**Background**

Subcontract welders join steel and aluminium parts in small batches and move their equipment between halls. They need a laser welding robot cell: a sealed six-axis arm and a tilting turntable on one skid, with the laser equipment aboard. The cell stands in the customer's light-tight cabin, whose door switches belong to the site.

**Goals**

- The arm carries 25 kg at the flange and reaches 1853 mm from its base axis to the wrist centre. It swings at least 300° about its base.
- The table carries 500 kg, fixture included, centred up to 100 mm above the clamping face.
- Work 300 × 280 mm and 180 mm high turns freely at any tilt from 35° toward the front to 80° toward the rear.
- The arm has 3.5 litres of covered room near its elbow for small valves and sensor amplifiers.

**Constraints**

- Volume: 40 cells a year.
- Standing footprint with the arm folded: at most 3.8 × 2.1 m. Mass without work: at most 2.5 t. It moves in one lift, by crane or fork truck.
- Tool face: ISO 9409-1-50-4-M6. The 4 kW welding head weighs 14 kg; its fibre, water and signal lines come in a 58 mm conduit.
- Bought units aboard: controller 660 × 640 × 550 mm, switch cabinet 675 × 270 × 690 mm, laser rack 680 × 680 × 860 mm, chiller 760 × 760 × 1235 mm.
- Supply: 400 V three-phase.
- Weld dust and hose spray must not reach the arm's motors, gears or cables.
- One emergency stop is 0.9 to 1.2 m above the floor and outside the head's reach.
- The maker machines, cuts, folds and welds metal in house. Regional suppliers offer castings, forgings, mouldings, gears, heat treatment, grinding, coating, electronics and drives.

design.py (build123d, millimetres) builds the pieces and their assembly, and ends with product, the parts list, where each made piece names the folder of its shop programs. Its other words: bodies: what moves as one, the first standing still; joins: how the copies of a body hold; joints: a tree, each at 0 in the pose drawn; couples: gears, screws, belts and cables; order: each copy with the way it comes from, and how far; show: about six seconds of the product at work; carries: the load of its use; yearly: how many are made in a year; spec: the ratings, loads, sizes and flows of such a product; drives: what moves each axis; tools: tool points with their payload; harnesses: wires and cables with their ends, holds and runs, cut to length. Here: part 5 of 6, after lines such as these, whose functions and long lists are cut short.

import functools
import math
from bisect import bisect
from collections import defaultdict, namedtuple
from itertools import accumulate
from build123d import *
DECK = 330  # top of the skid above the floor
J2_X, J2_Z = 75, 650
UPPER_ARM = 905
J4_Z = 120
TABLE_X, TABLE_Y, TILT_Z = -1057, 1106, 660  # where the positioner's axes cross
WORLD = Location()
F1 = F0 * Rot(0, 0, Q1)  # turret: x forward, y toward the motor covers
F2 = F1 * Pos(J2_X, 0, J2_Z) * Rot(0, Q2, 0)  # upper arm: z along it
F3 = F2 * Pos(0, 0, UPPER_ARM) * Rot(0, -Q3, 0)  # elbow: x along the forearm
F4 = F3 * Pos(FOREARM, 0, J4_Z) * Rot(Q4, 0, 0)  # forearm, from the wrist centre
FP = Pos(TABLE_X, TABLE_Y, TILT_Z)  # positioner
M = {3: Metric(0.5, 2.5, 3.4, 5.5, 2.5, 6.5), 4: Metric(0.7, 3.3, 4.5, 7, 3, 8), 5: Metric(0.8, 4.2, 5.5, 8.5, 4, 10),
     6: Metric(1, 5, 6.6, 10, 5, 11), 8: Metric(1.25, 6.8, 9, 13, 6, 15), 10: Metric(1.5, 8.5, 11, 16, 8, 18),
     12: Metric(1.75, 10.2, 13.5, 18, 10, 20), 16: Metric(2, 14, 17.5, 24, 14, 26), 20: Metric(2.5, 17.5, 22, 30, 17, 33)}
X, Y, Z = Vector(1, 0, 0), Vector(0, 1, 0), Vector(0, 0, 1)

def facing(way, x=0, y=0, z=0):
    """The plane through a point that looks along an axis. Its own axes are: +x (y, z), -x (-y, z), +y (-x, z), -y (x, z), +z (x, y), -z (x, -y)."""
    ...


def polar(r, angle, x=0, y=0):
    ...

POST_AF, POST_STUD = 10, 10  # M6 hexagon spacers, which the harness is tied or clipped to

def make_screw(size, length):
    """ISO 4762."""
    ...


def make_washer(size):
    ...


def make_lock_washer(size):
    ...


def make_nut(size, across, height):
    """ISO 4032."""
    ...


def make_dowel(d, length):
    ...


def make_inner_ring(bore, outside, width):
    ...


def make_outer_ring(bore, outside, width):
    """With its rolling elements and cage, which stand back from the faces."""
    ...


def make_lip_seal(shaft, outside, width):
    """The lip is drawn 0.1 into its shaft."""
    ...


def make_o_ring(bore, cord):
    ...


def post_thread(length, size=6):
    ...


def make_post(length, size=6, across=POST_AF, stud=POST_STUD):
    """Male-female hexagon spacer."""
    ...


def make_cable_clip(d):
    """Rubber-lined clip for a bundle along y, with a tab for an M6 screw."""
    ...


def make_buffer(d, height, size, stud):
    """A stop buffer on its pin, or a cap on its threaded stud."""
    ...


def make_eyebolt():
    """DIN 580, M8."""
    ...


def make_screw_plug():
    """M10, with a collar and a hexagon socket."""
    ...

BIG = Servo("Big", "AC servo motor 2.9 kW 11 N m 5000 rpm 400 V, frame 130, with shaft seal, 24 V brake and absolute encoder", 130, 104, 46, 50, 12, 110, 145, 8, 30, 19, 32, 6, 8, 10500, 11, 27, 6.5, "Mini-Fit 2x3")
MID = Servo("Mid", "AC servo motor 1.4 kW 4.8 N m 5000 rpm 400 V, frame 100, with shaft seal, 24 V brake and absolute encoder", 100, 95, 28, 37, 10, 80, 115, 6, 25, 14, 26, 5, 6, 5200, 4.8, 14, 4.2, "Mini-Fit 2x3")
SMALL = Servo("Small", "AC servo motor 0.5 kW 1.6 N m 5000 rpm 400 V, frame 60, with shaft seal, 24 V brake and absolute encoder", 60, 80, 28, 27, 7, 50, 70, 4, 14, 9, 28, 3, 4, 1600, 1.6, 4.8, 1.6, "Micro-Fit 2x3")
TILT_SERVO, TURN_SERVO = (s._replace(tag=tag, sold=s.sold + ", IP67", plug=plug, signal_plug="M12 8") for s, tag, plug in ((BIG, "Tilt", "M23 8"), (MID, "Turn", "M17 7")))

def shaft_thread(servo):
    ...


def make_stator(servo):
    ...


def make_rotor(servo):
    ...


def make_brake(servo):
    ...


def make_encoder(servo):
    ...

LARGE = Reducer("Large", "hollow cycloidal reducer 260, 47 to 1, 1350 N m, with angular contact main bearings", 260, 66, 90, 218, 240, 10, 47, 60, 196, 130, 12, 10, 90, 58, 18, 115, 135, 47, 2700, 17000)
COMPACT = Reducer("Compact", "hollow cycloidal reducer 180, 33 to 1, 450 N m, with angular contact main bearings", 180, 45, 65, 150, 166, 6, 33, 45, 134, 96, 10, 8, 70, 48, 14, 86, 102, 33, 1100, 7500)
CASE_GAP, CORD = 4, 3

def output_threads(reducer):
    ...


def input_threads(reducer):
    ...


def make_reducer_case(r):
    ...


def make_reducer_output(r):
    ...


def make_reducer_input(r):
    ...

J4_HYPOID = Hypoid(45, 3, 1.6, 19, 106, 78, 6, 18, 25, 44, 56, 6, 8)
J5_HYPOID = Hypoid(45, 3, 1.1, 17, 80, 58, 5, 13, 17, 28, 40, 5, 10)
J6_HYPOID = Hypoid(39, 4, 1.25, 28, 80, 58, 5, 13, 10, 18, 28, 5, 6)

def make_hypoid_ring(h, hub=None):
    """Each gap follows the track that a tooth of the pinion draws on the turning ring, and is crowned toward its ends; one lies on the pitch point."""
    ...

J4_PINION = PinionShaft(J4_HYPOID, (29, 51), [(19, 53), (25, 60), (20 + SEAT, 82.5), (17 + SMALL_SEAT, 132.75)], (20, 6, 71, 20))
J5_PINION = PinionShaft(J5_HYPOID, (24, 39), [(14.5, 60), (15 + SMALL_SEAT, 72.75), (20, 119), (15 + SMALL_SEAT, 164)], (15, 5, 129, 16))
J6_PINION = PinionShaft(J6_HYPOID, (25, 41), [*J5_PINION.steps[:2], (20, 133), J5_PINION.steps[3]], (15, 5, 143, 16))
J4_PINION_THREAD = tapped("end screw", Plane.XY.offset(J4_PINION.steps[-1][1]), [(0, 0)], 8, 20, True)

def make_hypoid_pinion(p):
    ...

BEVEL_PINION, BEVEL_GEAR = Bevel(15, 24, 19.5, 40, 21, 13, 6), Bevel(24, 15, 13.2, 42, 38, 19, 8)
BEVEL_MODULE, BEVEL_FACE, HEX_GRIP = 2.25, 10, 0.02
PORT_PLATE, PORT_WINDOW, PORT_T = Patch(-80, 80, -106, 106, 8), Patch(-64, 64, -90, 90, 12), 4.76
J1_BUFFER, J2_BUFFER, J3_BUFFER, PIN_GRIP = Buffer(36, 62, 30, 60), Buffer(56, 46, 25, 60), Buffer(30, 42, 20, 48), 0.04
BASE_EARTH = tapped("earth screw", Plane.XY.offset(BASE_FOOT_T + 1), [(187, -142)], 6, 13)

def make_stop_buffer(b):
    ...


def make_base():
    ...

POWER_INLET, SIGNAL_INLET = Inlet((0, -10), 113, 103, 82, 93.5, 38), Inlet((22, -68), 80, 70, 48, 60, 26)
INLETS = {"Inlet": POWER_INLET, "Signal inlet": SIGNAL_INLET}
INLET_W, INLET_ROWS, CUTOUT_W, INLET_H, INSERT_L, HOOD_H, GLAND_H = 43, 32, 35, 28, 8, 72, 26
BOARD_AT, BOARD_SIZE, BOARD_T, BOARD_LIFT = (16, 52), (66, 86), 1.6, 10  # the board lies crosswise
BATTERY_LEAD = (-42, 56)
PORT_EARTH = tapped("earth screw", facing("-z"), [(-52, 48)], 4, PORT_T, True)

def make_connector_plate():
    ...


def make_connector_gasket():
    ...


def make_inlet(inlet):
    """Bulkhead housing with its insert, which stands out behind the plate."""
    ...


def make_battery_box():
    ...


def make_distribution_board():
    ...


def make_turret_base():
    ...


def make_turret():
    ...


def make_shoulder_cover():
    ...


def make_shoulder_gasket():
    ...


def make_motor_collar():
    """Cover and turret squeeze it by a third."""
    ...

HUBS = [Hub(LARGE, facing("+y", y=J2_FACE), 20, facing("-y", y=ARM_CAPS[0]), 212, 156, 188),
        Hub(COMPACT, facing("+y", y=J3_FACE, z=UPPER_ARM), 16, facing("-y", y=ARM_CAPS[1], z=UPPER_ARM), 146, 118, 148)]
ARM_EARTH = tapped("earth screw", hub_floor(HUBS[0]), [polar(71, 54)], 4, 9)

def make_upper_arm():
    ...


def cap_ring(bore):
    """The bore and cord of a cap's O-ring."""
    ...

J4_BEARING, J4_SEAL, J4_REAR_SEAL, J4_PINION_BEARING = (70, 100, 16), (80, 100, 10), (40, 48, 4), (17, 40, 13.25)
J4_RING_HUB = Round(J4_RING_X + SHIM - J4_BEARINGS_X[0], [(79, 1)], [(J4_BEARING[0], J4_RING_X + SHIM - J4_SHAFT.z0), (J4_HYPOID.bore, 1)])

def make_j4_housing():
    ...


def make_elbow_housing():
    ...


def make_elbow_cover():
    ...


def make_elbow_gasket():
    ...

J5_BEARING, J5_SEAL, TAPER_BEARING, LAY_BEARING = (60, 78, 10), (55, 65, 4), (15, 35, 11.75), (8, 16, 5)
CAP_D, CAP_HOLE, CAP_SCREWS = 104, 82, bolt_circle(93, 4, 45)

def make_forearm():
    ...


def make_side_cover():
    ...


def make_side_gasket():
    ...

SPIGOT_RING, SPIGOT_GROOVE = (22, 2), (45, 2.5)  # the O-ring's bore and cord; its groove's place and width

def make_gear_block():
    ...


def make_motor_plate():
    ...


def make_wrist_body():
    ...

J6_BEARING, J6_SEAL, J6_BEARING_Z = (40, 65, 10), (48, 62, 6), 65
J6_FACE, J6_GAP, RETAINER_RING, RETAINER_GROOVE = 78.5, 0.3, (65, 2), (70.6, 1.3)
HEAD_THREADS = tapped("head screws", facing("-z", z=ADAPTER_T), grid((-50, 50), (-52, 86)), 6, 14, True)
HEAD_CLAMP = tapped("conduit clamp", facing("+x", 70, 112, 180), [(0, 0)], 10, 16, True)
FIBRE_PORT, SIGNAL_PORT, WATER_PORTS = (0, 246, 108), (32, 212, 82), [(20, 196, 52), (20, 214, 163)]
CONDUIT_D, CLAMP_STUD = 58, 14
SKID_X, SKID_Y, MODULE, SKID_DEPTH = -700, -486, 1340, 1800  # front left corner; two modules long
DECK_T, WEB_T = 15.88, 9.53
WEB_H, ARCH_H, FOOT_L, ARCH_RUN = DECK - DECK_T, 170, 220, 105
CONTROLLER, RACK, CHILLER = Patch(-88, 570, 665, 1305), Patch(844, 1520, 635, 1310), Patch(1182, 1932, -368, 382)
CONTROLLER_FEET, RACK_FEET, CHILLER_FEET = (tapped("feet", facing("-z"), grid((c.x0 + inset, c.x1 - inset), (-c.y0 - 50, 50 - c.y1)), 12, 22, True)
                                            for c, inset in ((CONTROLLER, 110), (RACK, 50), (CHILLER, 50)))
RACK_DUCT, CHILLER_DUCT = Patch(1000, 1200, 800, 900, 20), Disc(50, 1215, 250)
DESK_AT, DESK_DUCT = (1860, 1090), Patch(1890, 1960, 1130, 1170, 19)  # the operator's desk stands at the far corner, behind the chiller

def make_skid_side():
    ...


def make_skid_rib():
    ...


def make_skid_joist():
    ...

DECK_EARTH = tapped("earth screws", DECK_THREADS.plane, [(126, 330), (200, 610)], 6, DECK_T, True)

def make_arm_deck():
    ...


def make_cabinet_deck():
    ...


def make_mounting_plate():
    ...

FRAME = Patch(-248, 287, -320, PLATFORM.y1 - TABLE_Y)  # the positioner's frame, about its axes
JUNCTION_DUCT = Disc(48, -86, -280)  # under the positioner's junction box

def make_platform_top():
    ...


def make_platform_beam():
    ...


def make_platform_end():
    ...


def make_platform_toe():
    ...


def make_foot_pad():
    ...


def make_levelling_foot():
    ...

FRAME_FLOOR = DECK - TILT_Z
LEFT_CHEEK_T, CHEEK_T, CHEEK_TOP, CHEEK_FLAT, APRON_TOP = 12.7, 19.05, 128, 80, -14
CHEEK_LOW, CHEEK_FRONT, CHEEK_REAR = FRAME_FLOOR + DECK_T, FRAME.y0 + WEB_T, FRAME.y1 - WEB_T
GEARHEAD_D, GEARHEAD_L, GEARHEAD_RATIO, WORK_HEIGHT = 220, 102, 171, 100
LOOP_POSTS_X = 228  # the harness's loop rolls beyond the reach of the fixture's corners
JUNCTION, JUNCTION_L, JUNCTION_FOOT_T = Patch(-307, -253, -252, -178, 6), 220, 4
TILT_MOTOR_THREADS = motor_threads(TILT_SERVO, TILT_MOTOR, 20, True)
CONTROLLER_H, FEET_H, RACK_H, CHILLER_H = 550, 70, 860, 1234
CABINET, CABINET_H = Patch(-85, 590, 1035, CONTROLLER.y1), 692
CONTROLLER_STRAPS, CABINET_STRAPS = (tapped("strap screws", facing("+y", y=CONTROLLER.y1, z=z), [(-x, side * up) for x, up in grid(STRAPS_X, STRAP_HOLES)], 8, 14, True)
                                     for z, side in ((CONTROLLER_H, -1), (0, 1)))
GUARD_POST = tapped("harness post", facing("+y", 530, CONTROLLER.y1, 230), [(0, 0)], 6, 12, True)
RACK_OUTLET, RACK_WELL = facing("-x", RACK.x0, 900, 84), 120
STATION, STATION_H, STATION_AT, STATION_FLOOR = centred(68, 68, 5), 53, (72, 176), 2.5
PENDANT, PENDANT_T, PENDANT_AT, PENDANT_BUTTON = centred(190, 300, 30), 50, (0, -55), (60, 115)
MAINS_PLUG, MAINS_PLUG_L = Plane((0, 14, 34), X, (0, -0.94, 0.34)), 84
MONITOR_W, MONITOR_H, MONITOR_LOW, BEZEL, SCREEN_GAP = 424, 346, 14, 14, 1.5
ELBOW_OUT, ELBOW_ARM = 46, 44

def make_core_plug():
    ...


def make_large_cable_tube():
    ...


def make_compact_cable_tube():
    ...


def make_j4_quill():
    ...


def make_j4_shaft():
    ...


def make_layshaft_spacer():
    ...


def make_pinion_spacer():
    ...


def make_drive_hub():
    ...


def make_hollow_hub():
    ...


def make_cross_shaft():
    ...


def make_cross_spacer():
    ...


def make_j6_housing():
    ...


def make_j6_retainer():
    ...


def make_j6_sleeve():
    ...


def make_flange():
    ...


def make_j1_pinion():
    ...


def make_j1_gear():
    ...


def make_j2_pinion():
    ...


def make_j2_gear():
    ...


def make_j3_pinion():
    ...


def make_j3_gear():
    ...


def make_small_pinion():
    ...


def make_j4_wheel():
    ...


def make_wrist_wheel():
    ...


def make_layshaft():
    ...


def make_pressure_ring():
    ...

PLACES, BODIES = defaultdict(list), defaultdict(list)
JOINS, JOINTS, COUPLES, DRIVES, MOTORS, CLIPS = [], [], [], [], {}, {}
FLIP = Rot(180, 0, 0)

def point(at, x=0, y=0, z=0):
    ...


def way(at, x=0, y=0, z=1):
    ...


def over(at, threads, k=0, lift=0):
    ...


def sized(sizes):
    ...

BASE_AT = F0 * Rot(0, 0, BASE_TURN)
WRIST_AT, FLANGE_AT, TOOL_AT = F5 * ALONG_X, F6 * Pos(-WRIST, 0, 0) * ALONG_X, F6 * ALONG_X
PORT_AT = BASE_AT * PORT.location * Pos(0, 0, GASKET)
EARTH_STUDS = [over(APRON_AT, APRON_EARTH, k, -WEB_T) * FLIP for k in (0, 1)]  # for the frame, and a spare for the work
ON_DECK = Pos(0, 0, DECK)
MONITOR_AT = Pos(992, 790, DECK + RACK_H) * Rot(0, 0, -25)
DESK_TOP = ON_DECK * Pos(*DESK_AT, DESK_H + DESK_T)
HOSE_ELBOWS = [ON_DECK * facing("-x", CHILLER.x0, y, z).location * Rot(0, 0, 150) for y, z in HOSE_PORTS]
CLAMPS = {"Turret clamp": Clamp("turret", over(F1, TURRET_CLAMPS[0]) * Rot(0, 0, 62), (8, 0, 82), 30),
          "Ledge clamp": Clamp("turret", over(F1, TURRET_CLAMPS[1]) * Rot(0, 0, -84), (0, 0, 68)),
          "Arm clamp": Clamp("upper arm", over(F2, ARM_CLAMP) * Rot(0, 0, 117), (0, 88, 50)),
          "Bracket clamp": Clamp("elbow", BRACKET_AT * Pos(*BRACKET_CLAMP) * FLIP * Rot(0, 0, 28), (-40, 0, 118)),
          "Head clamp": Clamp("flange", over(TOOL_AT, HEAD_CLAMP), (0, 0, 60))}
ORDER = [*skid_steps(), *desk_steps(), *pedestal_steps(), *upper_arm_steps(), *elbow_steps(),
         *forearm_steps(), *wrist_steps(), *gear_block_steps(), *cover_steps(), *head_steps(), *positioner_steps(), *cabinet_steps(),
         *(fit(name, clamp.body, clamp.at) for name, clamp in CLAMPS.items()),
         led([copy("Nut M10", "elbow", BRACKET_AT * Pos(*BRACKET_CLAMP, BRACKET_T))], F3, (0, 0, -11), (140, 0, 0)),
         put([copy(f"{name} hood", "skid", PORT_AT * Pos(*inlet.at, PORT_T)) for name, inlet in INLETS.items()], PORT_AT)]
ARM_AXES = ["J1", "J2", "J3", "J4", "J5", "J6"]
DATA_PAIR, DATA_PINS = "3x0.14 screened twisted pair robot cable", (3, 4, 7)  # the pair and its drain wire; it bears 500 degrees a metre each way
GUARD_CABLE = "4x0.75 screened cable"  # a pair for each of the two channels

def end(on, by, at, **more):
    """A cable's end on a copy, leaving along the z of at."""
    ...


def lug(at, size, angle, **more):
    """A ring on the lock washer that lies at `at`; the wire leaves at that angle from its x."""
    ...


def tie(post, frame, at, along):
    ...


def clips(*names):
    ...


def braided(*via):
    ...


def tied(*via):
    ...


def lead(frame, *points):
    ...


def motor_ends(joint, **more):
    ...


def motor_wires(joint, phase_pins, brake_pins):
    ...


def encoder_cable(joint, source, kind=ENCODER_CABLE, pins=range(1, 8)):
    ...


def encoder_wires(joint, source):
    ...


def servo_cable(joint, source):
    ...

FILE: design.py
def arm_harness():
    """It is gripped on both sides of each joint. What lies along the axis takes the twist: J1 380 mm, J2 325, J3 310, J4 465, or 450 degrees a metre at most."""
    on_plate = {"after": "Nut M6-1"}  # the connector plate is wired before it goes in

    def inlet(name, contacts):
        at, middle = PORT_AT * Pos(*INLETS[name].at, PORT_T - INSERT_L) * FLIP, (contacts - 1) // 4 / 2
        return end(f"{name}-1", "spring", at, pins={str(k + 1): point(at, 8 * (k // 4 - middle), 6 * (k % 4 - 1.5)) for k in range(contacts)}, **on_plate)

    def header(ref):
        return {"board": "Distribution board-1", "ref": ref, "keyed": "by the axis number on its sleeve", **on_plate}

    on_bench = {"after": "@J6 motor"}  # the wrist motors are plugged before the gear block goes in
    ends = {"power in": inlet("Inlet", 28), "signals in": inlet("Signal inlet", 15), "signals": header("J1"), "brake supply": header("J2"), "cells": header("J3"), "brakes": header("J4"),
            "battery": end("Battery box-1", "solder", PORT_AT * Pos(*BATTERY_LEAD, PORT_T) * FLIP, pitch=5, **on_plate),
            "earth": lug(over(PORT_AT, PORT_EARTH), 4, 90, **on_plate), "arm earth": lug(over(F2, ARM_EARTH), 4, 234)}
    wires = [["+24V", "power in.25", "brake supply.1", "AWG16 red", 3], ["BRK-", "power in.26", "brake supply.2", "AWG16 blue", 3],
             ["+5V", "signals in.13", "signals.13", "AWG22 red", 1.2], ["GND", "signals in.14", "signals.14", "AWG22 black", 1.2], ["SHIELD", "signals in.15", "signals.15", "AWG22 grey"],
             ["+6V", "battery.1", "cells.1", "AWG24 red", 0.01], ["GND", "battery.2", "cells.2", "AWG24 black", 0.01],
             ["PE", "power in.27", "earth.1", "AWG16 green-yellow"], ["PE", "power in.28", "arm earth.1", "AWG18 flex green-yellow"]]
    for n, joint in enumerate(ARM_AXES):
        ends |= {f"{joint} header": header(f"J{n + 5}"), **motor_ends(joint, **{"J5": on_bench, "J6": {**on_bench, "exit": way(F4, -1, 0, 0)}}.get(joint, {}))}
        wires += motor_wires(joint, [f"power in.{4 * n + k}" for k in (1, 2, 3, 4)], [f"brakes.{n + k}" for k in (1, 7)]) + encoder_wires(joint, f"{joint} header")
        wires += [[f"{joint}_{net}", f"signals in.{2 * n + k}", f"signals.{2 * n + k}", f"AWG26 {colour}", 0.02] for k, net, colour in ((1, "A", "white"), (2, "B", "green"))]
    holds = {"fan": {"at": point(PORT_AT, -5, -94, -120), "along": way(PORT_AT, 0, -0.2, -1)}, **clips("base", "arm foot", "arm head", "elbow", "motors"),
             "shoulder": tie("Post 130-1", F1, (128, 188, 505), Y), "forearm": {**tie("Post 130-3", F4, (-296, -80, 0), X), **on_bench}}
    round_j5 = lead(F4, (-356, -56, 14), (-356, -8, 12), (-320, 12, 10))
    runs = [*([name, length, "fan"] for name, length in {"power in": 155, "brake supply": 205, "cells": 175, "brakes": 180, "battery": 220, "earth": 150}.items()),
            *({"via": [name, length, "fan"], "cover": "twisted"} for name, length in (("signals in", 130), ("signals", 200))),
            *(tied(f"{joint} header", length, "fan") for joint, length in zip(ARM_AXES, (215, 195, 180, 220, 200, 185))), ["fan", 88, *lead(PORT_AT, (-9, -94, -160)), "base"],
            ["base", 640, *lead(F1, (0, 0, 260), (0, 0, 400), (10, 8, 452), (55, 28, 464), (108, 55, 470), (128, 120, 495)), "shoulder"],
            ["shoulder", 595, *lead(F1, (122, 245, 520), (98, 272, 580), (78, 235, 638), (J2_X, 165, J2_Z), (J2_X, -20, J2_Z)), *lead(F2, (6, -72, 18)), "arm foot"],
            ["arm earth", 84, *lead(F2, (26, -56, 32), (19, -78, 36)), "arm foot"],
            braided("arm foot", 830, *lead(F2, (12, -120, 228), (0, -150, 500), (14, -222, 760)), "arm head"),
            ["arm head", 435, *lead(F2, (6, -192, UPPER_ARM - 10)), *lead(F3, (0, -150, 0), (0, -55, 0), (-4, 40, -4), (-10, 100, 0)), "elbow"],
            ["elbow", 805, *lead(F3, (-36, 100, 102), (-44, 50, 104), (-28, 10, 110), (6, 0, 119), (60, 0, J4_Z), (330, 0, J4_Z)), *lead(F4, (-440, -18, 0), (-370, -66, 0)), "forearm"],
            ["elbow", 112, *lead(F3, (-38, 110, 94)), "motors"],
            ["shoulder", 175, *lead(F1, (132, 228, 522), (128, 200, 550), (112, 152, 546)), "J1 power"],
            tied("shoulder", 205, *lead(F1, (120, 236, 525), (102, 212, 568), (92, 160, 580)), "J1 encoder"),
            ["shoulder", 130, *lead(F1, (158, 238, 530)), "J2 power"], ["shoulder", 175, *lead(F1, (156, 268, 532)), "J2 encoder"],
            ["motors", 105, "J3 power"], ["motors", 115, "J3 encoder"],
            ["motors", 180, *lead(F3, (-34, 100, 10), (10, 146, 12)), "J4 power"], tied("motors", 220, *lead(F3, (-40, 100, 0), (0, 166, 6)), "J4 encoder"),
            ["forearm", 62, "J5 power"], tied("forearm", 222, *lead(F4, (-258, -80, 6), (-236, -102, 14), (-260, -126, 18), (-288, -102, 16)), "J5 encoder"),
            tied("forearm", 228, *round_j5, "J6 power"), ["forearm", 196, *round_j5, "J6 encoder"]]
    return {"name": "Arm", "after": "@gear block", "ends": ends, "holds": holds, "runs": runs, "wires": wires, "cables": [encoder_cable(joint, f"{joint} header", DATA_PAIR, DATA_PINS) for joint in ARM_AXES]}


def positioner_harness():
    """It crosses the tilt axis in a rolling loop, between the deck's rim and the right cheek."""
    floor = FRAME_FLOOR + DECK_T
    ends, cables, runs = {}, [], []
    box_end, (front, rear) = FRAME.x0 + LEFT_CHEEK_T + JUNCTION_L, (JUNCTION.x0 + 17, JUNCTION.x1 - 12)
    for joint, z, lengths in (("tilt", JUNCTION.y0 + 20, (665, 660)), ("turn", JUNCTION.y1 - 20, (650, 675))):
        servo = MOTORS[joint][0]
        ends |= motor_ends(joint, exit=[0, 0, 1], row=[1, 0, 0])
        cables += [servo_cable(joint, f"{joint} supply"), encoder_cable(joint, f"{joint} signals")]
        for name, plug, y, length in zip(("supply", "signals"), (servo.plug, servo.signal_plug), (front, rear), lengths):
            ends[f"{joint} {name}"] = end("Junction box-1", plug, FP * facing("+x", box_end, y, z).location, keyed="by its coded insert")
            runs.append([f"{joint} {name}", length, *lead(FP, (125, y + 30, z - 35), (150, -120, floor + 14), (150, 95, floor + 14), (200, 145, floor + 30)), "frame"])
    ends["turn encoder"] |= {"exit": [1, 0, 0], "row": [0, 0, 1]}
    x = LOOP_POSTS_X + 16
    runs += [braided("frame", 700, *lead(FP, (x, -60, floor + 25), (x, -200, -230), (x, -190, -100), (x, -60, -60)), "bridge"),
             braided("bridge", 128, *lead(FP, (218, 108, -65)), "rim"), ["rim", 142, "turn power"], ["rim", 195, *lead(FP, (118, 112, -100), (135, 85, -160)), "turn encoder"],
             ["rim", 122, "deck"], ["deck", 150, "tilt power"], ["deck", 150, "tilt encoder"]]
    return {"name": "Positioner", "after": "Trunnion-1", "ends": ends, "holds": clips("frame", "bridge", "rim", "deck"), "runs": runs, "cables": cables}


def earth(name, start, finish, length, *points):
    return {"name": name, "ends": {"a": start, "b": finish}, "runs": [["a", length, *map(list, points), "b"]], "wires": [["PE", "a.1", "b.1", "6 mm2 green-yellow"]]}


def frame_earth():
    box = end("Junction box-1", "lead", FP * facing("-z", -36, JUNCTION_DUCT.y, JUNCTION.y0).location)
    return earth("Frame earth", box, lug(EARTH_STUDS[0], 6, 180), 215, *lead(FP, (20, -295, CHEEK_LOW + 8)))


def deck_earths():
    arm, skid = (lug(over(Pos(0, 0, WEB_H), DECK_EARTH, k), 6, angle) for k, angle in enumerate((-90, 90)))
    controller = end("Controller-1", "lead", facing("-z", DECK_EARTH.spots[1][0], 700, DECK + FEET_H).location)
    return [earth("Skid earth", controller, skid, 125), earth("Base earth", arm, lug(over(BASE_AT, BASE_EARTH), 6, 0), 170)]

def laser_conduit():
    """Fibre, cooling water and the head's cable run in one conduit from the rack, outside the arm, to the head."""
    well = ON_DECK * RACK_OUTLET.offset(-RACK_WELL).location
    lines = [("fibre", "blue armoured fibre", 6, "lead", (0, 0), FIBRE_PORT, 340), ("signals", "black 8x0.14 screened robot cable", 5, "lead", (0, 14), SIGNAL_PORT, 375),
             ("feed", "blue PU hose 8x6", 8, "fitting", (-17, 0), WATER_PORTS[0], 420), ("return", "blue PU hose 8x6", 8, "fitting", (17, 0), WATER_PORTS[1], 350)]
    ends, runs = {}, []
    for name, kind, d, by, (x, y), (u, v, w), length in lines:
        ends |= {f"{name} source": end("Laser rack-1", by, well * Pos(x, y)), f"{name} port": end("Laser head-1", by, TOOL_AT * facing("+y", u, v, w).location)}
        runs += [[f"{name} source", RACK_WELL + 21 + abs(x + y) // 4, "gland"], ["Head clamp", length, *lead(TOOL_AT, (122, 235, 160), (65 + u / 2, 310, 72 + w / 2.5), (u, 275, w)), f"{name} port"]]
    holds = {name: {"by": f"{name}-1", "at": point(c.at, *c.middle), "along": way(c.at * Rot(0, c.dip, 0), 1, 0, 0)} for name, c in CLAMPS.items()}
    holds["gland"] = {"by": "Laser rack-1", "at": point(well, z=RACK_WELL + 20), "along": way(well)}
    runs.append({"cover": "conduit 44", "via": [
        "gland", 2280, *lead(WORLD, (745, 890, 405), (680, 810, 380), (540, 296, 362), (375, -180, 362), (203, -418, 375), (94, -450, 400), (-5, -425, 485), (-62, -345, 615), (-50, -270, 715)), "Turret clamp",
        305, *lead(F1, (-160, 135, 450), (-176, 40, 478)), "Ledge clamp",
        1420, *lead(F1, (-150, -215, 455), (-40, -335, 415), (110, -380, 520), (175, -350, 910), (172, -320, 1135)), "Arm clamp",
        1400, *lead(F2, (-150, -304, 760), (-289, -295, 900), (-348, -275, 1070), (-279, -235, 1212), (-121, -180, 1285), (0, -120, 1285)), "Bracket clamp",
        1850, *lead(F3, (280, 55, 315), (336, 140, 195), (400, 180, 47), (512, 190, -147), (688, 200, -306), (975, 220, -297), (1128, 250, -94), (1066, 270, 128)), "Head clamp"]})
    return {"name": "Laser conduit", "ends": ends, "holds": holds, "runs": runs,
            "cables": [{"kind": kind, "d": d, "from": f"{name} source", "to": f"{name} port"} for name, kind, d, *_ in lines]}


def line(name, kind, d, start, finish, length, *points, **more):
    """A ready-made cable or hose between two units."""
    return {"name": name, "ends": {"a": start, "b": finish}, "runs": [["a", length, *map(list, points), "b"]],
            "cables": [{"kind": kind, "d": d, "from": "a", "to": "b", **more}]}


def cell_lines():
    def below(unit, x, y, z=DECK, by="lead"):
        return end(unit, by, facing("-z", x, y, z).location)

    def controller(x, y=790):
        return below("Controller-1", x, y, DECK + FEET_H)

    def behind(unit, outline, x, z):
        return end(unit, "lead", ON_DECK * facing("+y", x, outline.y1, z).location)

    lines = []
    for inlet, name, kind, d, amps, x, length in (("Inlet", "Power cable", "28x1.5 screened motor cable", 20, BIG.amps, 30, 370),
                                                  ("Signal inlet", "Signal cable", "14x0.34 screened twisted pair cable", 12, 1.2, -40, 360)):
        hood = end(f"{inlet}-1", "heavy-duty", PORT_AT * Pos(*INLETS[inlet].at, PORT_T + INLET_H + HOOD_H + GLAND_H), drawn=f"{inlet} hood-1", amps=10)
        lines.append(line(name, kind, d, hood, end("Controller-1", "lead", facing("-y", x, CONTROLLER.y0, DECK + FEET_H + 40).location), length, amps=amps))
    x, y = TABLE_X + JUNCTION_DUCT.x, TABLE_Y + JUNCTION_DUCT.y
    lines.append(line("Positioner cable", "24x1.5 screened hybrid servo cable", 18, below("Junction box-1", x, y, TILT_Z + JUNCTION.y0), controller(95), 1825,
                      (x + 10, y, 220), (x + 200, y, 30), (-130, y, 30), (85, 795, 220), amps=TILT_SERVO.amps))
    for k, (name, y, points) in enumerate((("Water feed", 94, ((-133, 668), (0, 650), (86, 546))), ("Water return", 26, ((-150, 552), (-40, 525), (22, 430))))):
        x, y_rack = CHILLER.x0 - ELBOW_OUT, 826 + 48 * k
        lines.append(line(name, "blue PU hose 28x19", 28, end(f"Hose elbow-{k + 1}", "fitting", HOSE_ELBOWS[k] * facing("+x", ELBOW_ARM, 0, ELBOW_OUT).location),
                          below("Laser rack-1", x, y_rack, by="fitting"), 1530 + 30 * k, *((x, *p) for p in (*points, (y, 320), (y + 150, 140 - 60 * k), (y_rack - 150, 140 - 60 * k)))))
    lines.append(line("Chiller signal", "white 4x0.5 cable", 10, end("Chiller-1", "lead", (ON_DECK * facing("-x", CHILLER.x0 - 4, -142, 408).location)), below("Laser rack-1", 1060, 850), 1460,
                      (1135, -125, 715), (1100, -70, 580), (1105, -25, 430), (1115, -20, 320), (1080, 100, 200), (1060, 750, 200), amps=0.1))
    lines.append(line("Flow switch cable", "white 3x0.5 cable", 8, end("Chiller-1", "lead", (ON_DECK * facing("-x", CHILLER.x0, -110, 250).location)), below("Laser rack-1", 1092, 826), 1295,
                      (1142, -100, 570), (1124, -55, 490), (1126, -22, 400), (1128, -20, 320), (1104, 100, 230), (1092, 730, 230), amps=0.1))
    lines.append(line("Monitor cable", "black DisplayPort cable", 9, end("Monitor-1", "lead", MONITOR_AT * facing("-x", -MONITOR_W / 2, 20, 100).location),
                      end("Laser rack-1", "lead", ON_DECK * facing("-x", RACK.x0, 900, RACK_H - 56).location), 270, (745, 920, 1250), (745, 915, 1170), (795, 902, 1135), amps=1))
    mains = end("Mains socket-1", "lead", PLACES["Mains socket"][0] * MAINS_PLUG.offset(MAINS_PLUG_L).location)
    lines.append(line("Mains lead", "5x10 rubber mains cable", 22, mains, {"by": "open", "at": [700, SKID_Y + SKID_DEPTH, DECK + 12], "out": [0, -1, 0]}, 830,
                      (700, 1085, 850), (700, 1085, 480), (700, 1180, 348), amps=32))
    top = DECK + CONTROLLER_H
    lines.append(line("Controller supply", "black 5x10 rubber mains cable", 22, end("Switch cabinet-1", "lead", facing("-y", 300, CABINET.y0, top + 130).location),
                      end("Controller-1", "lead", Pos(300, CABINET.y0 - 130, top)), 205, amps=32))
    lines.append(line("Laser supply", "5x6 rubber mains cable", 18, controller(124), below("Laser rack-1", 1022, 850), 1240, (150, 792, 230), (350, 800, 90), (830, 840, 90), (1005, 848, 210), amps=25))
    lines.append(line("Laser interlock", "12x0.34 screened cable", 9, controller(62), below("Laser rack-1", 1090, 880), 1400, (90, 760, 200), (350, 740, 50), (860, 880, 50), (1075, 882, 190), amps=0.2))
    lines.append(line("Chiller supply", "5x6 rubber mains cable", 18, below("Laser rack-1", 1180, 850), below("Chiller-1", *CHILLER_DUCT[1:]), 830, (1185, 800, 200), (1200, 550, 130), (1212, 300, 200), amps=8))
    lines.append(line("Robot guard", GUARD_CABLE, 8, behind("Switch cabinet-1", CABINET, 250, CONTROLLER_H + 70), behind("Controller-1", CONTROLLER, 250, CONTROLLER_H - 60), 215, amps=0.2))
    x, back, _ = CLIPS["guard"]["at"]
    lines.append({"name": "Laser guard", "holds": clips("guard"), "cables": [{"kind": GUARD_CABLE, "d": 8, "from": "a", "to": "b", "amps": 0.2}],
                  "ends": {"a": behind("Switch cabinet-1", CABINET, x, CONTROLLER_H + 70), "b": behind("Laser rack-1", RACK, 900, 80)},
                  "runs": [["a", 435, [x, back + 20, top - 10], "guard", 510, [x + 120, back + 10, DECK + 90], [820, back + 30, DECK + 78], "b"]]})
    (x0, x1), y = (DESK_DUCT.x0 + 22, DESK_DUCT.x1 - 22), (DESK_DUCT.y0 + DESK_DUCT.y1) / 2
    lines.append(line("Stop cable", GUARD_CABLE, 8, end("Stop station-1", "screw", DESK_TOP * Pos(*STATION_AT) * FLIP), controller(70, 875), 3200,
                      (x1, y + 20, 520), (x1, y, 320), (x1 - 30, y - 60, 90), (1700, 980, 20), (300, 960, 20), (85, 885, 190), amps=0.2))
    # Nearly four metres of the pendant's cable lie coiled on the deck.
    coil = [(*polar(205 - 3 * k, -45 * k, 1750, 720), DECK + 6) for k in range(32)]
    lines.append(line("Pendant cable", "black 12x0.25 screened PUR cable", 8, end("Pendant-1", "lead", DESK_TOP * Pos(*PENDANT_AT) * facing("-y", 0, PENDANT.y0, 22).location), controller(118, 860), 7680,
                      (1860, 810, 940), (1860, 700, 480), *coil[::-1][1:], (x0 + 20, 900, DECK + 8), (x0, y - 70, DECK + 70), (x0, y, 320), (x0 - 40, y - 80, 110), (1680, 945, 20), (330, 925, 20), (132, 868, 190), amps=0.5))
    return lines


HARNESSES = [arm_harness(), positioner_harness(), laser_conduit(), *cell_lines(), frame_earth(), *deck_earths()]

# ---------------------------------------------------------------- the pieces
YELLOW, GRAPHITE, BLACK, LIGHT_GREY = "#f2d500 paint", "#4b4d4c paint", "#161616 paint", "#c3c9c6 paint"
GEARHEAD = f"cycloidal reducer gearbox {GEARHEAD_D} with offset input, {GEARHEAD_RATIO} to 1, 1600 N m"
STOP_BUFFER = "urethane stop buffer {0.d} x {0.height}, bonded to a core {0.pin} of mild steel S235"
HYPOID_SET = "hypoid gear pair, case-hardened and lapped, {0.teeth} and {0.starts} teeth, normal module {0.module}, ring {0.outside}, offset {0.offset}"
BEVEL_SET = f"bevel gear pair, case-hardened and lapped, {BEVEL_GEAR.teeth} and {BEVEL_PINION.teeth} teeth, module {BEVEL_MODULE}, hexagon bores"
CONNECTOR = "heavy-duty power connector size 16B, 32 contacts, 16 A 500 V: bulkhead housing and latched hood"
SIGNAL_CONNECTOR = "heavy-duty signal connector size 6B, 24 contacts, screened: bulkhead housing and latched hood"
ROBOT_CONTROLLER = "robot controller 400 V, servo amplifiers 3 x 6.5 A, 2 x 4.2 A, 3 x 1.6 A, brake supply 24 V 10 A, emergency stop button, two-channel stop and guard circuits"
SWITCH_CABINET = "switch cabinet 400 V with main switch, breakers, safety relay with four safety contacts and two IEC 60309 sockets"
WATER_CHILLER = "water chiller 12 kW, air cooled, with two hose elbows"
STOP_STATION = "emergency stop button in a box 68 x 68, head 40, two opening contacts"
TEACH_PENDANT = "teach pendant with emergency stop button and three-position enabling switch"


def made(material, finish, *names):
    return {name: {"folder": name.lower().replace(" ", "_"), "material": material, "finish": finish} for name in names}


def bought(sold, finish, grams, *holes, stud=None, material="steel"):
    """holes: its tapped holes; stud: its own thread (size, z from, z to)."""
    threads = [{"male": False, "d": h.tap, "pitch": M[h.tap].pitch, "from": point(h.plane.location, *spot), "to": point(h.plane.location, *spot, -h.depth)} for h in holes for spot in h.spots]
    if stud:
        threads.append({"male": True, "d": stud[0], "pitch": M[stud[0]].pitch, "from": [0, 0, stud[1]], "to": [0, 0, stud[2]]})
    return {"bought": sold, "finish": finish, "material": material, "grams": round(grams, 1), **({"threads": threads} if threads else {})}


def placed(name, piece):
    return [at * piece for at in PLACES[name]]


PIECES = {
    **made("mild steel S235", GRAPHITE, "Skid side", "Skid rib", "Skid joist", "Arm deck", "Cabinet deck", "Platform beam", "Platform end", "Platform toe", "Platform top", "Cabinet strap", "Frame floor", "Left cheek", "Right cheek", "Frame apron"),
    **made("mild steel S235", GRAPHITE, "Rear apron", "Desk column", "Desk"),
    **made("mild steel S235", BLACK, "Mounting plate", "Connector plate"),
    **made("mild steel S235", "zinc steel", "Foot pad", "Duct plate"),
    **made("cast iron", "#3a3833 paint", "Base"),
    **made("aluminium A356", YELLOW, "Turret base", "Turret", "Shoulder cover", "Upper arm", "Elbow housing", "Elbow cover", "Forearm", "Side cover", "Cradle"),
    **made("aluminium 5052-H32", YELLOW, "Box tray", "Box hood", "Box band"),
    **made("mild steel S235", YELLOW, "Box bracket", "Bracket rib"),
    **made("steel C45", YELLOW, "J1 dog"),
    **made("aluminium 6061-T6", YELLOW, "Wrist body", "Shoulder cap", "Elbow cap", "Wrist cap"),
    **made("aluminium 6061-T6", "aluminium", "J4 housing", "Head adapter"),
    **made("cast iron", "steel", "Gear block"),
    **made("steel C45", "steel", "Motor plate", "Pressure ring", "J4 quill", "Large cable tube", "Compact cable tube", "J4 cable tube"),
    **made("mild steel S235", "steel", "J4 bearing shim", "J5 bearing shim", "J4 ring shim", "J5 ring shim", "J6 ring shim", "Layshaft spacer"),
    **made("case-hardening steel 16MnCr5", "steel", "J1 pinion", "J1 gear", "J2 pinion", "J2 gear", "J3 pinion", "J3 gear", "Small pinion", "J4 wheel", "Wrist wheel", "Layshaft wheel", "Layshaft"),
    **made("alloy steel 42CrMo4", "steel", "J4 shaft", "Drive hub", "Hollow hub", "Cross shaft"),
    **made("steel C45", "steel", "J4 spacer", "Pinion spacer", "Cross spacer", "J6 sleeve", "Fixture plate", "Stop rail"),
    **made("alloy steel 42CrMo4", "blackened steel", "Flange", "Trunnion"),
    **made("steel C45", "blackened steel", "J6 housing", "J6 retainer", "Table", "Tilt bearing housing"),
    **made("mild steel S235", "blackened steel", "J3 dog"),
    **made("aluminium 6061-T6", BLACK, "Core plug"),
    **made("foam", "black rubber", "Motor collar"),
    **made("rubber NBR", "black rubber", "Connector gasket", "Shoulder gasket", "Elbow gasket", "Side gasket", "Saddle seal"),
    **made("FR4", "green plastic", "Distribution board"),
    "Big motor stator": bought(BIG.sold, BLACK, 0.6 * BIG.grams),
    "Big motor rotor": bought(BIG.sold, "steel", 0.25 * BIG.grams, shaft_thread(BIG)),
    "Big motor brake": bought(BIG.sold, "blackened steel", 0.13 * BIG.grams),
    "Big motor encoder": bought(BIG.sold, "#c0281e plastic", 0.02 * BIG.grams),
    "Mid motor stator": bought(MID.sold, BLACK, 0.6 * MID.grams),
    "Mid motor rotor": bought(MID.sold, "steel", 0.25 * MID.grams, shaft_thread(MID)),
    "Mid motor brake": bought(MID.sold, "blackened steel", 0.13 * MID.grams),
    "Mid motor encoder": bought(MID.sold, "#c0281e plastic", 0.02 * MID.grams),
    "Tilt motor stator": bought(TILT_SERVO.sold, BLACK, 0.6 * TILT_SERVO.grams),
    "Tilt motor rotor": bought(TILT_SERVO.sold, "steel", 0.25 * TILT_SERVO.grams, shaft_thread(TILT_SERVO)),
    "Tilt motor brake": bought(TILT_SERVO.sold, "blackened steel", 0.13 * TILT_SERVO.grams),
    "Tilt motor encoder": bought(TILT_SERVO.sold, "#c0281e plastic", 0.02 * TILT_SERVO.grams),
    "Turn motor stator": bought(TURN_SERVO.sold, BLACK, 0.6 * TURN_SERVO.grams),
    "Turn motor rotor": bought(TURN_SERVO.sold, "steel", 0.25 * TURN_SERVO.grams, shaft_thread(TURN_SERVO)),
    "Turn motor brake": bought(TURN_SERVO.sold, "blackened steel", 0.13 * TURN_SERVO.grams),
    "Turn motor encoder": bought(TURN_SERVO.sold, "#c0281e plastic", 0.02 * TURN_SERVO.grams),
    "Small motor stator": bought(SMALL.sold, BLACK, 0.6 * SMALL.grams),
    "Small motor rotor": bought(SMALL.sold, "steel", 0.25 * SMALL.grams, shaft_thread(SMALL)),
    "Small motor brake": bought(SMALL.sold, "blackened steel", 0.13 * SMALL.grams),
    "Small motor encoder": bought(SMALL.sold, "#c0281e plastic", 0.02 * SMALL.grams),
    "Large reducer case": bought(LARGE.sold, BLACK, 0.45 * LARGE.grams),
    "Large reducer output": bought(LARGE.sold, "blackened steel", 0.48 * LARGE.grams, output_threads(LARGE)),
    "Large reducer input": bought(LARGE.sold, "steel", 0.07 * LARGE.grams, input_threads(LARGE)),
    "Large O-ring": {"bought": f"ORING {LARGE.spigot - 5}x{CORD}"},
    "Compact reducer case": bought(COMPACT.sold, BLACK, 0.45 * COMPACT.grams),
    "Compact reducer output": bought(COMPACT.sold, "blackened steel", 0.48 * COMPACT.grams, output_threads(COMPACT)),
    "Compact reducer input": bought(COMPACT.sold, "steel", 0.07 * COMPACT.grams, input_threads(COMPACT)),
    "Compact O-ring": {"bought": f"ORING {COMPACT.spigot - 5}x{CORD}"},
    "Gearhead case": bought(GEARHEAD, BLACK, 17000, TILT_MOTOR_THREADS),
    "Gearhead output": bought(GEARHEAD, "blackened steel", 6000, output_threads(LARGE)),
    "Gearhead input": bought(GEARHEAD, "steel", 170),
    "J4 hypoid ring": bought(HYPOID_SET.format(J4_HYPOID), "steel", 560),
    "J4 hypoid pinion": bought(HYPOID_SET.format(J4_HYPOID), "steel", 190, J4_PINION_THREAD),
    "J5 hypoid ring": bought(HYPOID_SET.format(J5_HYPOID), "steel", 205),
    "J5 hypoid pinion": bought(HYPOID_SET.format(J5_HYPOID), "steel", 230),
    "J6 hypoid ring": bought(HYPOID_SET.format(J6_HYPOID), "steel", 235),
    "J6 hypoid pinion": bought(HYPOID_SET.format(J6_HYPOID), "steel", 240),
    "Bevel pinion": bought(BEVEL_SET, "steel", 50),
    "Bevel gear": bought(BEVEL_SET, "steel", 235),
    "End cover 40x7": bought("sealing end cover 40 x 7, NBR", "black rubber", 13, material="rubber NBR"),
    "End cover 25x4": bought("sealing end cover 25 x 4, NBR", "black rubber", 4, material="rubber NBR"),
    "End cover 16x4": bought("sealing end cover 16 x 4, NBR", "black rubber", 2, material="rubber NBR"),
    "Spigot O-ring": {"bought": f"ORING {sized(SPIGOT_RING)}"},
    "Retainer O-ring": {"bought": f"ORING {sized(RETAINER_RING)}"},
    "Wrist cap O-ring": {"bought": f"ORING {sized(cap_ring(CAP_HOLE))}"},
    "Shoulder cap O-ring": {"bought": f"ORING {sized(cap_ring(HUBS[0].opening))}"},
    "Elbow cap O-ring": {"bought": f"ORING {sized(cap_ring(HUBS[1].opening))}"},
    "Circlip 40": bought("external circlip DIN 471 40 x 1.75", "blackened steel", 6),
    "Shim 15x21": bought("shim ring DIN 988 15 x 21, chosen to measure", "steel", 1.3),
    "Shim 25x35": bought("shim ring DIN 988 25 x 35, chosen to measure", "steel", 3.6),
    "Shim 30x42": bought("shim ring DIN 988 30 x 42, chosen to measure", "steel", 5.2),
    "Screw plug": bought("collared screw plug M10 with hexagon socket", "zinc steel", 8, stud=(10, 0, -8)),
    "Grease nipple": bought("angled grease nipple M10", "zinc steel", 38, stud=(10, 0, -8)),
    "Eyebolt": bought("eyebolt DIN 580 M8", "zinc steel", 55, stud=(8, 0, -13)),
    "Thread cap": bought("screw cap M10, polyamide", "white plastic", 5, stud=(10, 0, -9), material="PA6"),
    "J1 buffer": bought(STOP_BUFFER.format(J1_BUFFER), "light grey plastic", 700),
    "J2 buffer": bought(STOP_BUFFER.format(J2_BUFFER), "black plastic", 510),
    "J3 buffer": bought(STOP_BUFFER.format(J3_BUFFER), "black plastic", 240),
    "Nut M6": {"bought": "ISO4032 M6"},
    "Nut M20": {"bought": "ISO4032 M20"},
    "Nut M10": {"bought": "ISO4032 M10"},
    "Board spacer": bought("hexagon spacer M3 x 10 + 3, male-female", "brass", 2, post_thread(BOARD_LIFT, 3), stud=(3, 0, -3), material="brass"),
    "Inlet": bought(CONNECTOR, "grey paint", 260, material="aluminium"),
    "Inlet hood": bought(CONNECTOR, "grey paint", 340, material="aluminium"),
    "Signal inlet": bought(SIGNAL_CONNECTOR, "grey paint", 160, material="aluminium"),
    "Signal inlet hood": bought(SIGNAL_CONNECTOR, "grey paint", 220, material="aluminium"),
    "Battery box": bought("sealed battery box with four C cells, 6 V, with leads", "black plastic", 340, material="ABS"),
    "Levelling foot": bought("levelling foot M20 x 200, base 56, 2000 kg", "zinc steel", 780, stud=(20, 34, 220)),
    "Laser head": bought("laser processing head 4 kW with zoom optics, collimator and pyrometer, water cooled", "#a9aca8 paint", 14000, HEAD_THREADS, HEAD_CLAMP, material="aluminium"),
    "Junction box": bought("sealed junction box 220 x 54 x 74 with M23 and M17 motor sockets, two M12 encoder sockets and a 6 V encoder battery", YELLOW, 800, material="aluminium"),
    "Controller": bought(ROBOT_CONTROLLER, "#6d7372 paint", 140000, CONTROLLER_FEET, CONTROLLER_STRAPS, GUARD_POST),
    "Stop button": bought(ROBOT_CONTROLLER, "#c0281e plastic", 40, material="PA6"),
    "Stop station": bought(STOP_STATION, "#f2d500 plastic", 125, material="ABS"),
    "Station button": bought(STOP_STATION, "#c0281e plastic", 30, material="PA6"),
    "Pendant": bought(TEACH_PENDANT, "#4b4d4c plastic", 1000, material="ABS"),
    "Pendant button": bought(TEACH_PENDANT, "#c0281e plastic", 30, material="PA6"),
    "Switch cabinet": bought(SWITCH_CABINET, LIGHT_GREY, 45000, CABINET_STRAPS),
    "Mains socket": bought(SWITCH_CABINET, "#a8323c plastic", 250, material="PA6"),
    "Laser rack": bought("fibre-coupled laser source 4 kW with process computer, in a 19 inch rack", LIGHT_GREY, 160000, RACK_FEET),
    "Monitor": bought("monitor 19 inch", "black plastic", 3000, material="ABS"),
    "Monitor screen": bought("monitor 19 inch", "#dfeef2 plastic", 800, material="glass"),
    "Chiller": bought(WATER_CHILLER, "#d9dbd6 paint", 150000, CHILLER_FEET),
    "Chiller condenser": bought(WATER_CHILLER, BLACK, 30000),
    "Hose elbow": bought(WATER_CHILLER, "brass", 300, material="brass"),
    "Goggles": {**bought("laser safety goggles", "white plastic", 110, material="PC"), "prop": True},
    "Goggle lens": {**bought("laser safety goggles", "#0b6b66 plastic", 20, material="glass"), "prop": True},
    "Goggle strap": {**bought("laser safety goggles", "black rubber", 20, material="rubber NBR"), "prop": True},
    "Screw M16x60": {"bought": "ISO4762 M16x60"},
    "Screw M4x8": {"bought": "ISO4762 M4x8"},
    "Screw M3x6": {"bought": "ISO4762 M3x6"},
    "Lock washer M4": bought("serrated lock washer DIN 6798 A M4", "zinc steel", 0.2),
    "Screw M4x6": {"bought": "ISO4762 M4x6"},
    "Post 180": bought("hexagon spacer M6 x 180 + 10, male-female", "zinc steel", 122, post_thread(180), stud=(6, 0, -POST_STUD)),
    "Cable clip 22": bought("rubber-lined cable clip 22", "zinc steel", 15),
    "Screw M6x12": {"bought": "ISO4762 M6x12"},
    "Dowel 8x20": {"bought": "ISO2338 8x20"},
    "Washer M8": bought("hardened washer M8", "zinc steel", 11),
    "Screw M8x20": {"bought": "ISO4762 M8x20"},
    "Screw M8x30": {"bought": "ISO4762 M8x30"},
    "Screw M10x25": {"bought": "ISO4762 M10x25"},
    "Screw M5x16": {"bought": "ISO4762 M5x16"},
    "Screw M10x60": {"bought": "ISO4762 M10x60"},
    "Lip seal 50x58x4": bought("rotary shaft seal 50 x 58 x 4, FKM", "black rubber", 5, material="rubber FKM"),
    "Screw M12x20": {"bought": "ISO4762 M12x20"},
    "Screw M12x35": {"bought": "ISO4762 M12x35"},
    "Screw M16x50": {"bought": "ISO4762 M16x50"},
    "Lock washer M6": bought("serrated lock washer DIN 6798 A M6", "zinc steel", 0.4),
    "Screw M6x10": {"bought": "ISO4762 M6x10"},
    "Screw M5x12": {"bought": "ISO4762 M5x12"},
    "Post 130": bought("hexagon spacer M6 x 130 + 10, male-female", "zinc steel", 88, post_thread(130), stud=(6, 0, -POST_STUD)),
    "Washer M12": bought("hardened washer M12", "zinc steel", 9),
    "Screw M12x40": {"bought": "ISO4762 M12x40"},
    "Post 40": bought("hexagon spacer M6 x 40 + 10, male-female", "zinc steel", 27, post_thread(40), stud=(6, 0, -POST_STUD)),
    "Cable clip 17": bought("rubber-lined cable clip 17", "zinc steel", 12),
    "Screw M6x45": {"bought": "ISO4762 M6x45"},
    "Lip seal 40x48x4": bought("rotary shaft seal 40 x 48 x 4, FKM", "black rubber", 4, material="rubber FKM"),
    "Post 60": bought("hexagon spacer M6 x 60 + 10, male-female", "zinc steel", 41, post_thread(60), stud=(6, 0, -POST_STUD)),
    "Cable clip 12": bought("rubber-lined cable clip 12", "zinc steel", 10),
    "Cable clip 8": bought("rubber-lined cable clip 8", "zinc steel", 8),
    "Washer M6": bought("hardened washer M6", "zinc steel", 5),
    "Screw M6x16": {"bought": "ISO4762 M6x16"},
    "Screw M6x25": {"bought": "ISO4762 M6x25"},
    "Bearing 70x100x16 outer ring": bought("angular contact ball bearing 71914, 70 x 100 x 16", "steel", 233),
    "Bearing 70x100x16 inner ring": bought("angular contact ball bearing 71914, 70 x 100 x 16", "steel", 126),
    "Screw M6x20": {"bought": "ISO4762 M6x20"},
    "Lip seal 80x100x10": bought("rotary shaft seal 80 x 100 x 10, FKM", "black rubber", 50, material="rubber FKM"),
    "Washer M4": bought("hardened washer M4", "zinc steel", 1),
    "Screw M4x10": {"bought": "ISO4762 M4x10"},
    "Screw M4x14": {"bought": "ISO4762 M4x14"},
    "Dowel 4x12": {"bought": "ISO2338 4x12"},
    "Washer M10": bought("hardened washer M10", "zinc steel", 5),
    "Screw M10x35": {"bought": "ISO4762 M10x35"},
    "Lip seal 48x62x6": bought("rotary shaft seal 48 x 62 x 6, FKM", "black rubber", 13, material="rubber FKM"),
    "Bearing 40x65x10 outer ring": bought("crossed roller bearing, 40 x 65 x 10", "steel", 75),
    "Bearing 40x65x10 inner ring": bought("crossed roller bearing, 40 x 65 x 10", "steel", 40),
    "Screw M4x50": {"bought": "ISO4762 M4x50"},
    "Bearing 8x16x5 outer ring": bought("ball bearing 688, 8 x 16 x 5", "steel", 3),
    "Bearing 8x16x5 inner ring": bought("ball bearing 688, 8 x 16 x 5", "steel", 1),
    "Screw M5x20": {"bought": "ISO4762 M5x20"},
    "Screw M4x16": {"bought": "ISO4762 M4x16"},
    "Post 115": bought("hexagon spacer M6 x 115 + 10, male-female", "zinc steel", 78, post_thread(115), stud=(6, 0, -POST_STUD)),
    "Dowel 6x12": {"bought": "ISO2338 6x12"},
    "Screw M12x30": {"bought": "ISO4762 M12x30"},
    "Screw M10x30": {"bought": "ISO4762 M10x30"},
    "Screw M12x55": {"bought": "ISO4762 M12x55"},
    "Bearing 17x40x13.25 outer ring": bought("tapered roller bearing 30203, 17 x 40 x 13.25", "steel", 50),
    "Bearing 17x40x13.25 inner ring": bought("tapered roller bearing 30203, 17 x 40 x 13.25", "steel", 30),
    "Key 6x20": bought("parallel key DIN 6885 A 6 x 6 x 20", "steel", 5.3),
    "Screw M6x30": {"bought": "ISO4762 M6x30"},
    "Lip seal 55x65x4": bought("rotary shaft seal 55 x 65 x 4, FKM", "black rubber", 6, material="rubber FKM"),
    "Bearing 60x78x10 outer ring": bought("angular contact ball bearing 71812, 60 x 78 x 10", "steel", 66),
    "Bearing 60x78x10 inner ring": bought("angular contact ball bearing 71812, 60 x 78 x 10", "steel", 35),
    "Bearing 15x35x11.75 outer ring": bought("tapered roller bearing 30202, 15 x 35 x 11.75", "steel", 35),
    "Bearing 15x35x11.75 inner ring": bought("tapered roller bearing 30202, 15 x 35 x 11.75", "steel", 20),
    "Bearing 30x55x13 outer ring": bought("deep groove ball bearing 6006, 30 x 55 x 13", "steel", 76),
    "Bearing 30x55x13 inner ring": bought("deep groove ball bearing 6006, 30 x 55 x 13", "steel", 41),
    "Screw M4x35": {"bought": "ISO4762 M4x35"},
    "Key 5x16": bought("parallel key DIN 6885 A 5 x 5 x 16", "steel", 2.9),
    "Key 3x10": bought("parallel key DIN 6885 A 3 x 3 x 10", "steel", 0.7),
    "Screw M5x25": {"bought": "ISO4762 M5x25"},
    "Dowel 6x16": {"bought": "ISO2338 6x16"},
    "Screw M5x60": {"bought": "ISO4762 M5x60"},
    "Screw M4x55": {"bought": "ISO4762 M4x55"},
    "Dowel 12x80": {"bought": "ISO2338 12x80"},
    "Screw M10x12": {"bought": "ISO4762 M10x12"},
    "Dowel 6x28": {"bought": "ISO2338 6x28"},
    "Screw M8x35": {"bought": "ISO4762 M8x35"},
    "Screw M12x50": {"bought": "ISO4762 M12x50"},
    "Screw M12x70": {"bought": "ISO4762 M12x70"},
    "Screw M8x8": {"bought": "ISO4762 M8x8"},
    "Bearing 40x80x23 outer ring": bought("sealed self-aligning ball bearing 2208-2RS, 40 x 80 x 23", "steel", 330),
    "Bearing 40x80x23 inner ring": bought("sealed self-aligning ball bearing 2208-2RS, 40 x 80 x 23", "steel", 170),
    "Dowel 10x24": {"bought": "ISO2338 10x24"},
    "Screw M8x16": {"bought": "ISO4762 M8x16"},
    "Turret clamp": bought("conduit clamp 58 on an M10 stem of 82", "zinc steel", 190, stud=(10, 0, -CLAMP_STUD)),
    "Ledge clamp": bought("conduit clamp 58 on an M10 stem of 68", "zinc steel", 190, stud=(10, 0, -CLAMP_STUD)),
    "Arm clamp": bought("conduit clamp 58 on an M10 stem of 101", "zinc steel", 190, stud=(10, 0, -CLAMP_STUD)),
    "Bracket clamp": bought("conduit clamp 58 on an M10 stem of 125", "zinc steel", 190, stud=(10, 0, -CLAMP_STUD)),
    "Head clamp": bought("conduit clamp 58 on an M10 stem of 60", "zinc steel", 190, stud=(10, 0, -CLAMP_STUD)),
}

if __name__ == "__main__":
    assembly = Compound(children=[
        *placed("Skid side", make_skid_side()),  # Skid side
        *placed("Skid rib", make_skid_rib()),  # Skid rib
        *placed("Skid joist", make_skid_joist()),  # Skid joist
        *placed("Platform beam", make_platform_beam()),  # Platform beam
        *placed("Foot pad", make_foot_pad()),  # Foot pad
        *placed("Levelling foot", make_levelling_foot()),  # Levelling foot
        *placed("Nut M20", make_nut(20, 30, 18)),  # Nut M20
        *placed("Arm deck", make_arm_deck()),  # Arm deck
        *placed("Cabinet deck", make_cabinet_deck()),  # Cabinet deck
        *placed("Platform end", make_platform_end()),  # Platform end
        *placed("Platform toe", make_platform_toe()),  # Platform toe
        *placed("Platform top", make_platform_top()),  # Platform top
        *placed("Mounting plate", make_mounting_plate()),  # Mounting plate
        *placed("Screw M16x60", make_screw(16, 60)),  # Screw M16x60
        *placed("Connector plate", make_connector_plate()),  # Connector plate
        *placed("Inlet", make_inlet(POWER_INLET)),  # Inlet
        *placed("Signal inlet", make_inlet(SIGNAL_INLET)),  # Signal inlet
        *placed("Screw M4x8", make_screw(4, 8)),  # Screw M4x8
        *placed("Battery box", make_battery_box()),  # Battery box
        *placed("Board spacer", make_post(BOARD_LIFT, 3, 5.5, 3)),  # Board spacer
        *placed("Distribution board", make_distribution_board()),  # Distribution board
        *placed("Screw M3x6", make_screw(3, 6)),  # Screw M3x6
        *placed("Lock washer M4", make_lock_washer(4)),  # Lock washer M4
        *placed("Screw M4x6", make_screw(4, 6)),  # Screw M4x6
        *placed("Post 180", make_post(180)),  # Post 180
        *placed("Cable clip 22", make_cable_clip(22)),  # Cable clip 22
        *placed("Screw M6x12", make_screw(6, 12)),  # Screw M6x12
        *placed("Nut M6", make_nut(6, 10, 5.2)),  # Nut M6
        *placed("Turret base", make_turret_base()),  # Turret base
        *placed("Dowel 8x20", make_dowel(8, 20)),  # Dowel 8x20
        *placed("Big motor stator", make_stator(BIG)),  # Big motor stator
        *placed("Big motor rotor", make_rotor(BIG)),  # Big motor rotor
        *placed("Big motor brake", make_brake(BIG)),  # Big motor brake
        *placed("Big motor encoder", make_encoder(BIG)),  # Big motor encoder
        *placed("J1 pinion", make_j1_pinion()),  # J1 pinion
        *placed("Washer M8", make_washer(8)),  # Washer M8
        *placed("Screw M8x20", make_screw(8, 20)),  # Screw M8x20
        *placed("Screw M8x30", make_screw(8, 30)),  # Screw M8x30
        *placed("Motor collar", make_motor_collar()),  # Motor collar
        *placed("Turret", make_turret()),  # Turret
        *placed("Screw M10x25", make_screw(10, 25)),  # Screw M10x25
        *placed("Large reducer case", make_reducer_case(LARGE)),  # Large reducer case
        *placed("Large reducer output", make_reducer_output(LARGE)),  # Large reducer output
        *placed("Large reducer input", make_reducer_input(LARGE)),  # Large reducer input
        *placed("Large O-ring", make_o_ring(LARGE.spigot - 5, CORD)),  # Large O-ring
        *placed("J1 gear", make_j1_gear()),  # J1 gear
        *placed("Screw M5x16", make_screw(5, 16)),  # Screw M5x16
        *placed("Large cable tube", make_large_cable_tube()),  # Large cable tube
        *placed("Screw M10x60", make_screw(10, 60)),  # Screw M10x60
        *placed("Lip seal 50x58x4", make_lip_seal(50, 58, 4)),  # Lip seal 50x58x4
        *placed("Screw plug", make_screw_plug()),  # Screw plug
        *placed("Screw M12x20", make_screw(12, 20)),  # Screw M12x20
        *placed("Base", make_base()),  # Base
        *placed("J1 buffer", make_stop_buffer(J1_BUFFER)),  # J1 buffer
        *placed("Screw M12x35", make_screw(12, 35)),  # Screw M12x35
        *placed("Screw M16x50", make_screw(16, 50)),  # Screw M16x50

        *placed("Lock washer M6", make_lock_washer(6)),  # Lock washer M6
        *placed("Screw M6x10", make_screw(6, 10)),  # Screw M6x10
        *placed("Connector gasket", make_connector_gasket()),  # Connector gasket
        *placed("Screw M5x12", make_screw(5, 12)),  # Screw M5x12
        *placed("Upper arm", make_upper_arm()),  # Upper arm
        *placed("Core plug", make_core_plug()),  # Core plug
        *placed("J2 buffer", make_stop_buffer(J2_BUFFER)),  # J2 buffer
        *placed("J3 buffer", make_stop_buffer(J3_BUFFER)),  # J3 buffer
        *placed("J2 gear", make_j2_gear()),  # J2 gear
        *placed("Post 130", make_post(130)),  # Post 130
        *placed("Eyebolt", make_eyebolt()),  # Eyebolt
        *placed("J2 pinion", make_j2_pinion()),  # J2 pinion
        *placed("Washer M12", make_washer(12)),  # Washer M12
        *placed("Screw M12x40", make_screw(12, 40)),  # Screw M12x40
        *placed("Post 40", make_post(40)),  # Post 40
        *placed("Cable clip 17", make_cable_clip(17)),  # Cable clip 17
        *placed("Elbow housing", make_elbow_housing()),  # Elbow housing
        *placed("Thread cap", make_buffer(30, 5, 10, 9)),  # Thread cap
        *placed("Compact reducer case", make_reducer_case(COMPACT)),  # Compact reducer case
        *placed("Compact reducer output", make_reducer_output(COMPACT)),  # Compact reducer output
        *placed("Compact reducer input", make_reducer_input(COMPACT)),  # Compact reducer input
        *placed("Compact O-ring", make_o_ring(COMPACT.spigot - 5, CORD)),  # Compact O-ring
        *placed("J3 gear", make_j3_gear()),  # J3 gear
        *placed("Compact cable tube", make_compact_cable_tube()),  # Compact cable tube
        *placed("Screw M6x45", make_screw(6, 45)),  # Screw M6x45
        *placed("Lip seal 40x48x4", make_lip_seal(40, 48, 4)),  # Lip seal 40x48x4
        *placed("Post 60", make_post(60)),  # Post 60
        *placed("Cable clip 12", make_cable_clip(12)),  # Cable clip 12
        *placed("Mid motor stator", make_stator(MID)),  # Mid motor stator
        *placed("Mid motor rotor", make_rotor(MID)),  # Mid motor rotor
        *placed("Mid motor brake", make_brake(MID)),  # Mid motor brake
        *placed("Mid motor encoder", make_encoder(MID)),  # Mid motor encoder
        *placed("J3 pinion", make_j3_pinion()),  # J3 pinion
        *placed("Washer M6", make_washer(6)),  # Washer M6
        *placed("Screw M6x16", make_screw(6, 16)),  # Screw M6x16
        *placed("Screw M6x25", make_screw(6, 25)),  # Screw M6x25
        *placed("J4 quill", make_j4_quill()),  # J4 quill
        *placed("Bearing 70x100x16 outer ring", make_outer_ring(*J4_BEARING)),  # Bearing 70x100x16 outer ring
        *placed("Bearing 70x100x16 inner ring", make_inner_ring(*J4_BEARING)),  # Bearing 70x100x16 inner ring
        *placed("J4 shaft", make_j4_shaft()),  # J4 shaft
        *placed("J4 hypoid ring", make_hypoid_ring(J4_HYPOID, J4_RING_HUB)),  # J4 hypoid ring
        *placed("Screw M6x20", make_screw(6, 20)),  # Screw M6x20
        *placed("Lip seal 80x100x10", make_lip_seal(80, 100, 10)),  # Lip seal 80x100x10
        *placed("J4 hypoid pinion", make_hypoid_pinion(J4_PINION)),  # J4 hypoid pinion
        *placed("J4 wheel", make_j4_wheel()),  # J4 wheel
        *placed("J4 housing", make_j4_housing()),  # J4 housing
        *placed("Small motor stator", make_stator(SMALL)),  # Small motor stator
        *placed("Small motor rotor", make_rotor(SMALL)),  # Small motor rotor
        *placed("Small motor brake", make_brake(SMALL)),  # Small motor brake
        *placed("Small motor encoder", make_encoder(SMALL)),  # Small motor encoder
        *placed("Small pinion", make_small_pinion()),  # Small pinion
        *placed("Washer M4", make_washer(4)),  # Washer M4
        *placed("Screw M4x10", make_screw(4, 10)),  # Screw M4x10
        *placed("Screw M4x14", make_screw(4, 14)),  # Screw M4x14
        *placed("Dowel 4x12", make_dowel(4, 12)),  # Dowel 4x12
        *placed("Washer M10", make_washer(10)),  # Washer M10
        *placed("Screw M10x35", make_screw(10, 35)),  # Screw M10x35
        *placed("Forearm", make_forearm()),  # Forearm
        *placed("Dowel 6x28", make_dowel(6, 28)),  # Dowel 6x28
        *placed("Pressure ring", make_pressure_ring()),  # Pressure ring
        *placed("Screw M8x35", make_screw(8, 35)),  # Screw M8x35
        *placed("Cross shaft", make_cross_shaft()),  # Cross shaft
        *placed("J6 hypoid ring", make_hypoid_ring(J6_HYPOID)),  # J6 hypoid ring
        *placed("Flange", make_flange()),  # Flange
        *placed("J6 retainer", make_j6_retainer()),  # J6 retainer
        *placed("Retainer O-ring", make_o_ring(*RETAINER_RING)),  # Retainer O-ring
        *placed("Lip seal 48x62x6", make_lip_seal(48, 62, 6)),  # Lip seal 48x62x6
        *placed("Bearing 40x65x10 outer ring", make_outer_ring(*J6_BEARING)),  # Bearing 40x65x10 outer ring
        *placed("Bearing 40x65x10 inner ring", make_inner_ring(*J6_BEARING)),  # Bearing 40x65x10 inner ring
        *placed("J6 housing", make_j6_housing()),  # J6 housing
        *placed("J6 sleeve", make_j6_sleeve()),  # J6 sleeve
        *placed("Wrist body", make_wrist_body()),  # Wrist body
        *placed("Drive hub", make_drive_hub()),  # Drive hub
        *placed("J5 hypoid ring", make_hypoid_ring(J5_HYPOID)),  # J5 hypoid ring
        *placed("Hollow hub", make_hollow_hub()),  # Hollow hub
        *placed("Cross spacer", make_cross_spacer()),  # Cross spacer
        *placed("Screw M4x50", make_screw(4, 50)),  # Screw M4x50
        *placed("Gear block", make_gear_block()),  # Gear block
        *placed("Bearing 8x16x5 outer ring", make_outer_ring(*LAY_BEARING)),  # Bearing 8x16x5 outer ring
        *placed("Bearing 8x16x5 inner ring", make_inner_ring(*LAY_BEARING)),  # Bearing 8x16x5 inner ring
        *placed("Layshaft", make_layshaft()),  # Layshaft
        *placed("J5 hypoid pinion", make_hypoid_pinion(J5_PINION)),  # J5 hypoid pinion
        *placed("Wrist wheel", make_wrist_wheel()),  # Wrist wheel
        *placed("J6 hypoid pinion", make_hypoid_pinion(J6_PINION)),  # J6 hypoid pinion
        *placed("Pinion spacer", make_pinion_spacer()),  # Pinion spacer
        *placed("Layshaft spacer", make_layshaft_spacer()),  # Layshaft spacer
        *placed("Motor plate", make_motor_plate()),  # Motor plate
        *placed("Shoulder gasket", make_shoulder_gasket()),  # Shoulder gasket
        *placed("Shoulder cover", make_shoulder_cover()),  # Shoulder cover
        *placed("Screw M5x20", make_screw(5, 20)),  # Screw M5x20
        *placed("Elbow gasket", make_elbow_gasket()),  # Elbow gasket
        *placed("Elbow cover", make_elbow_cover()),  # Elbow cover
        *placed("Side gasket", make_side_gasket()),  # Side gasket
        *placed("Side cover", make_side_cover()),  # Side cover
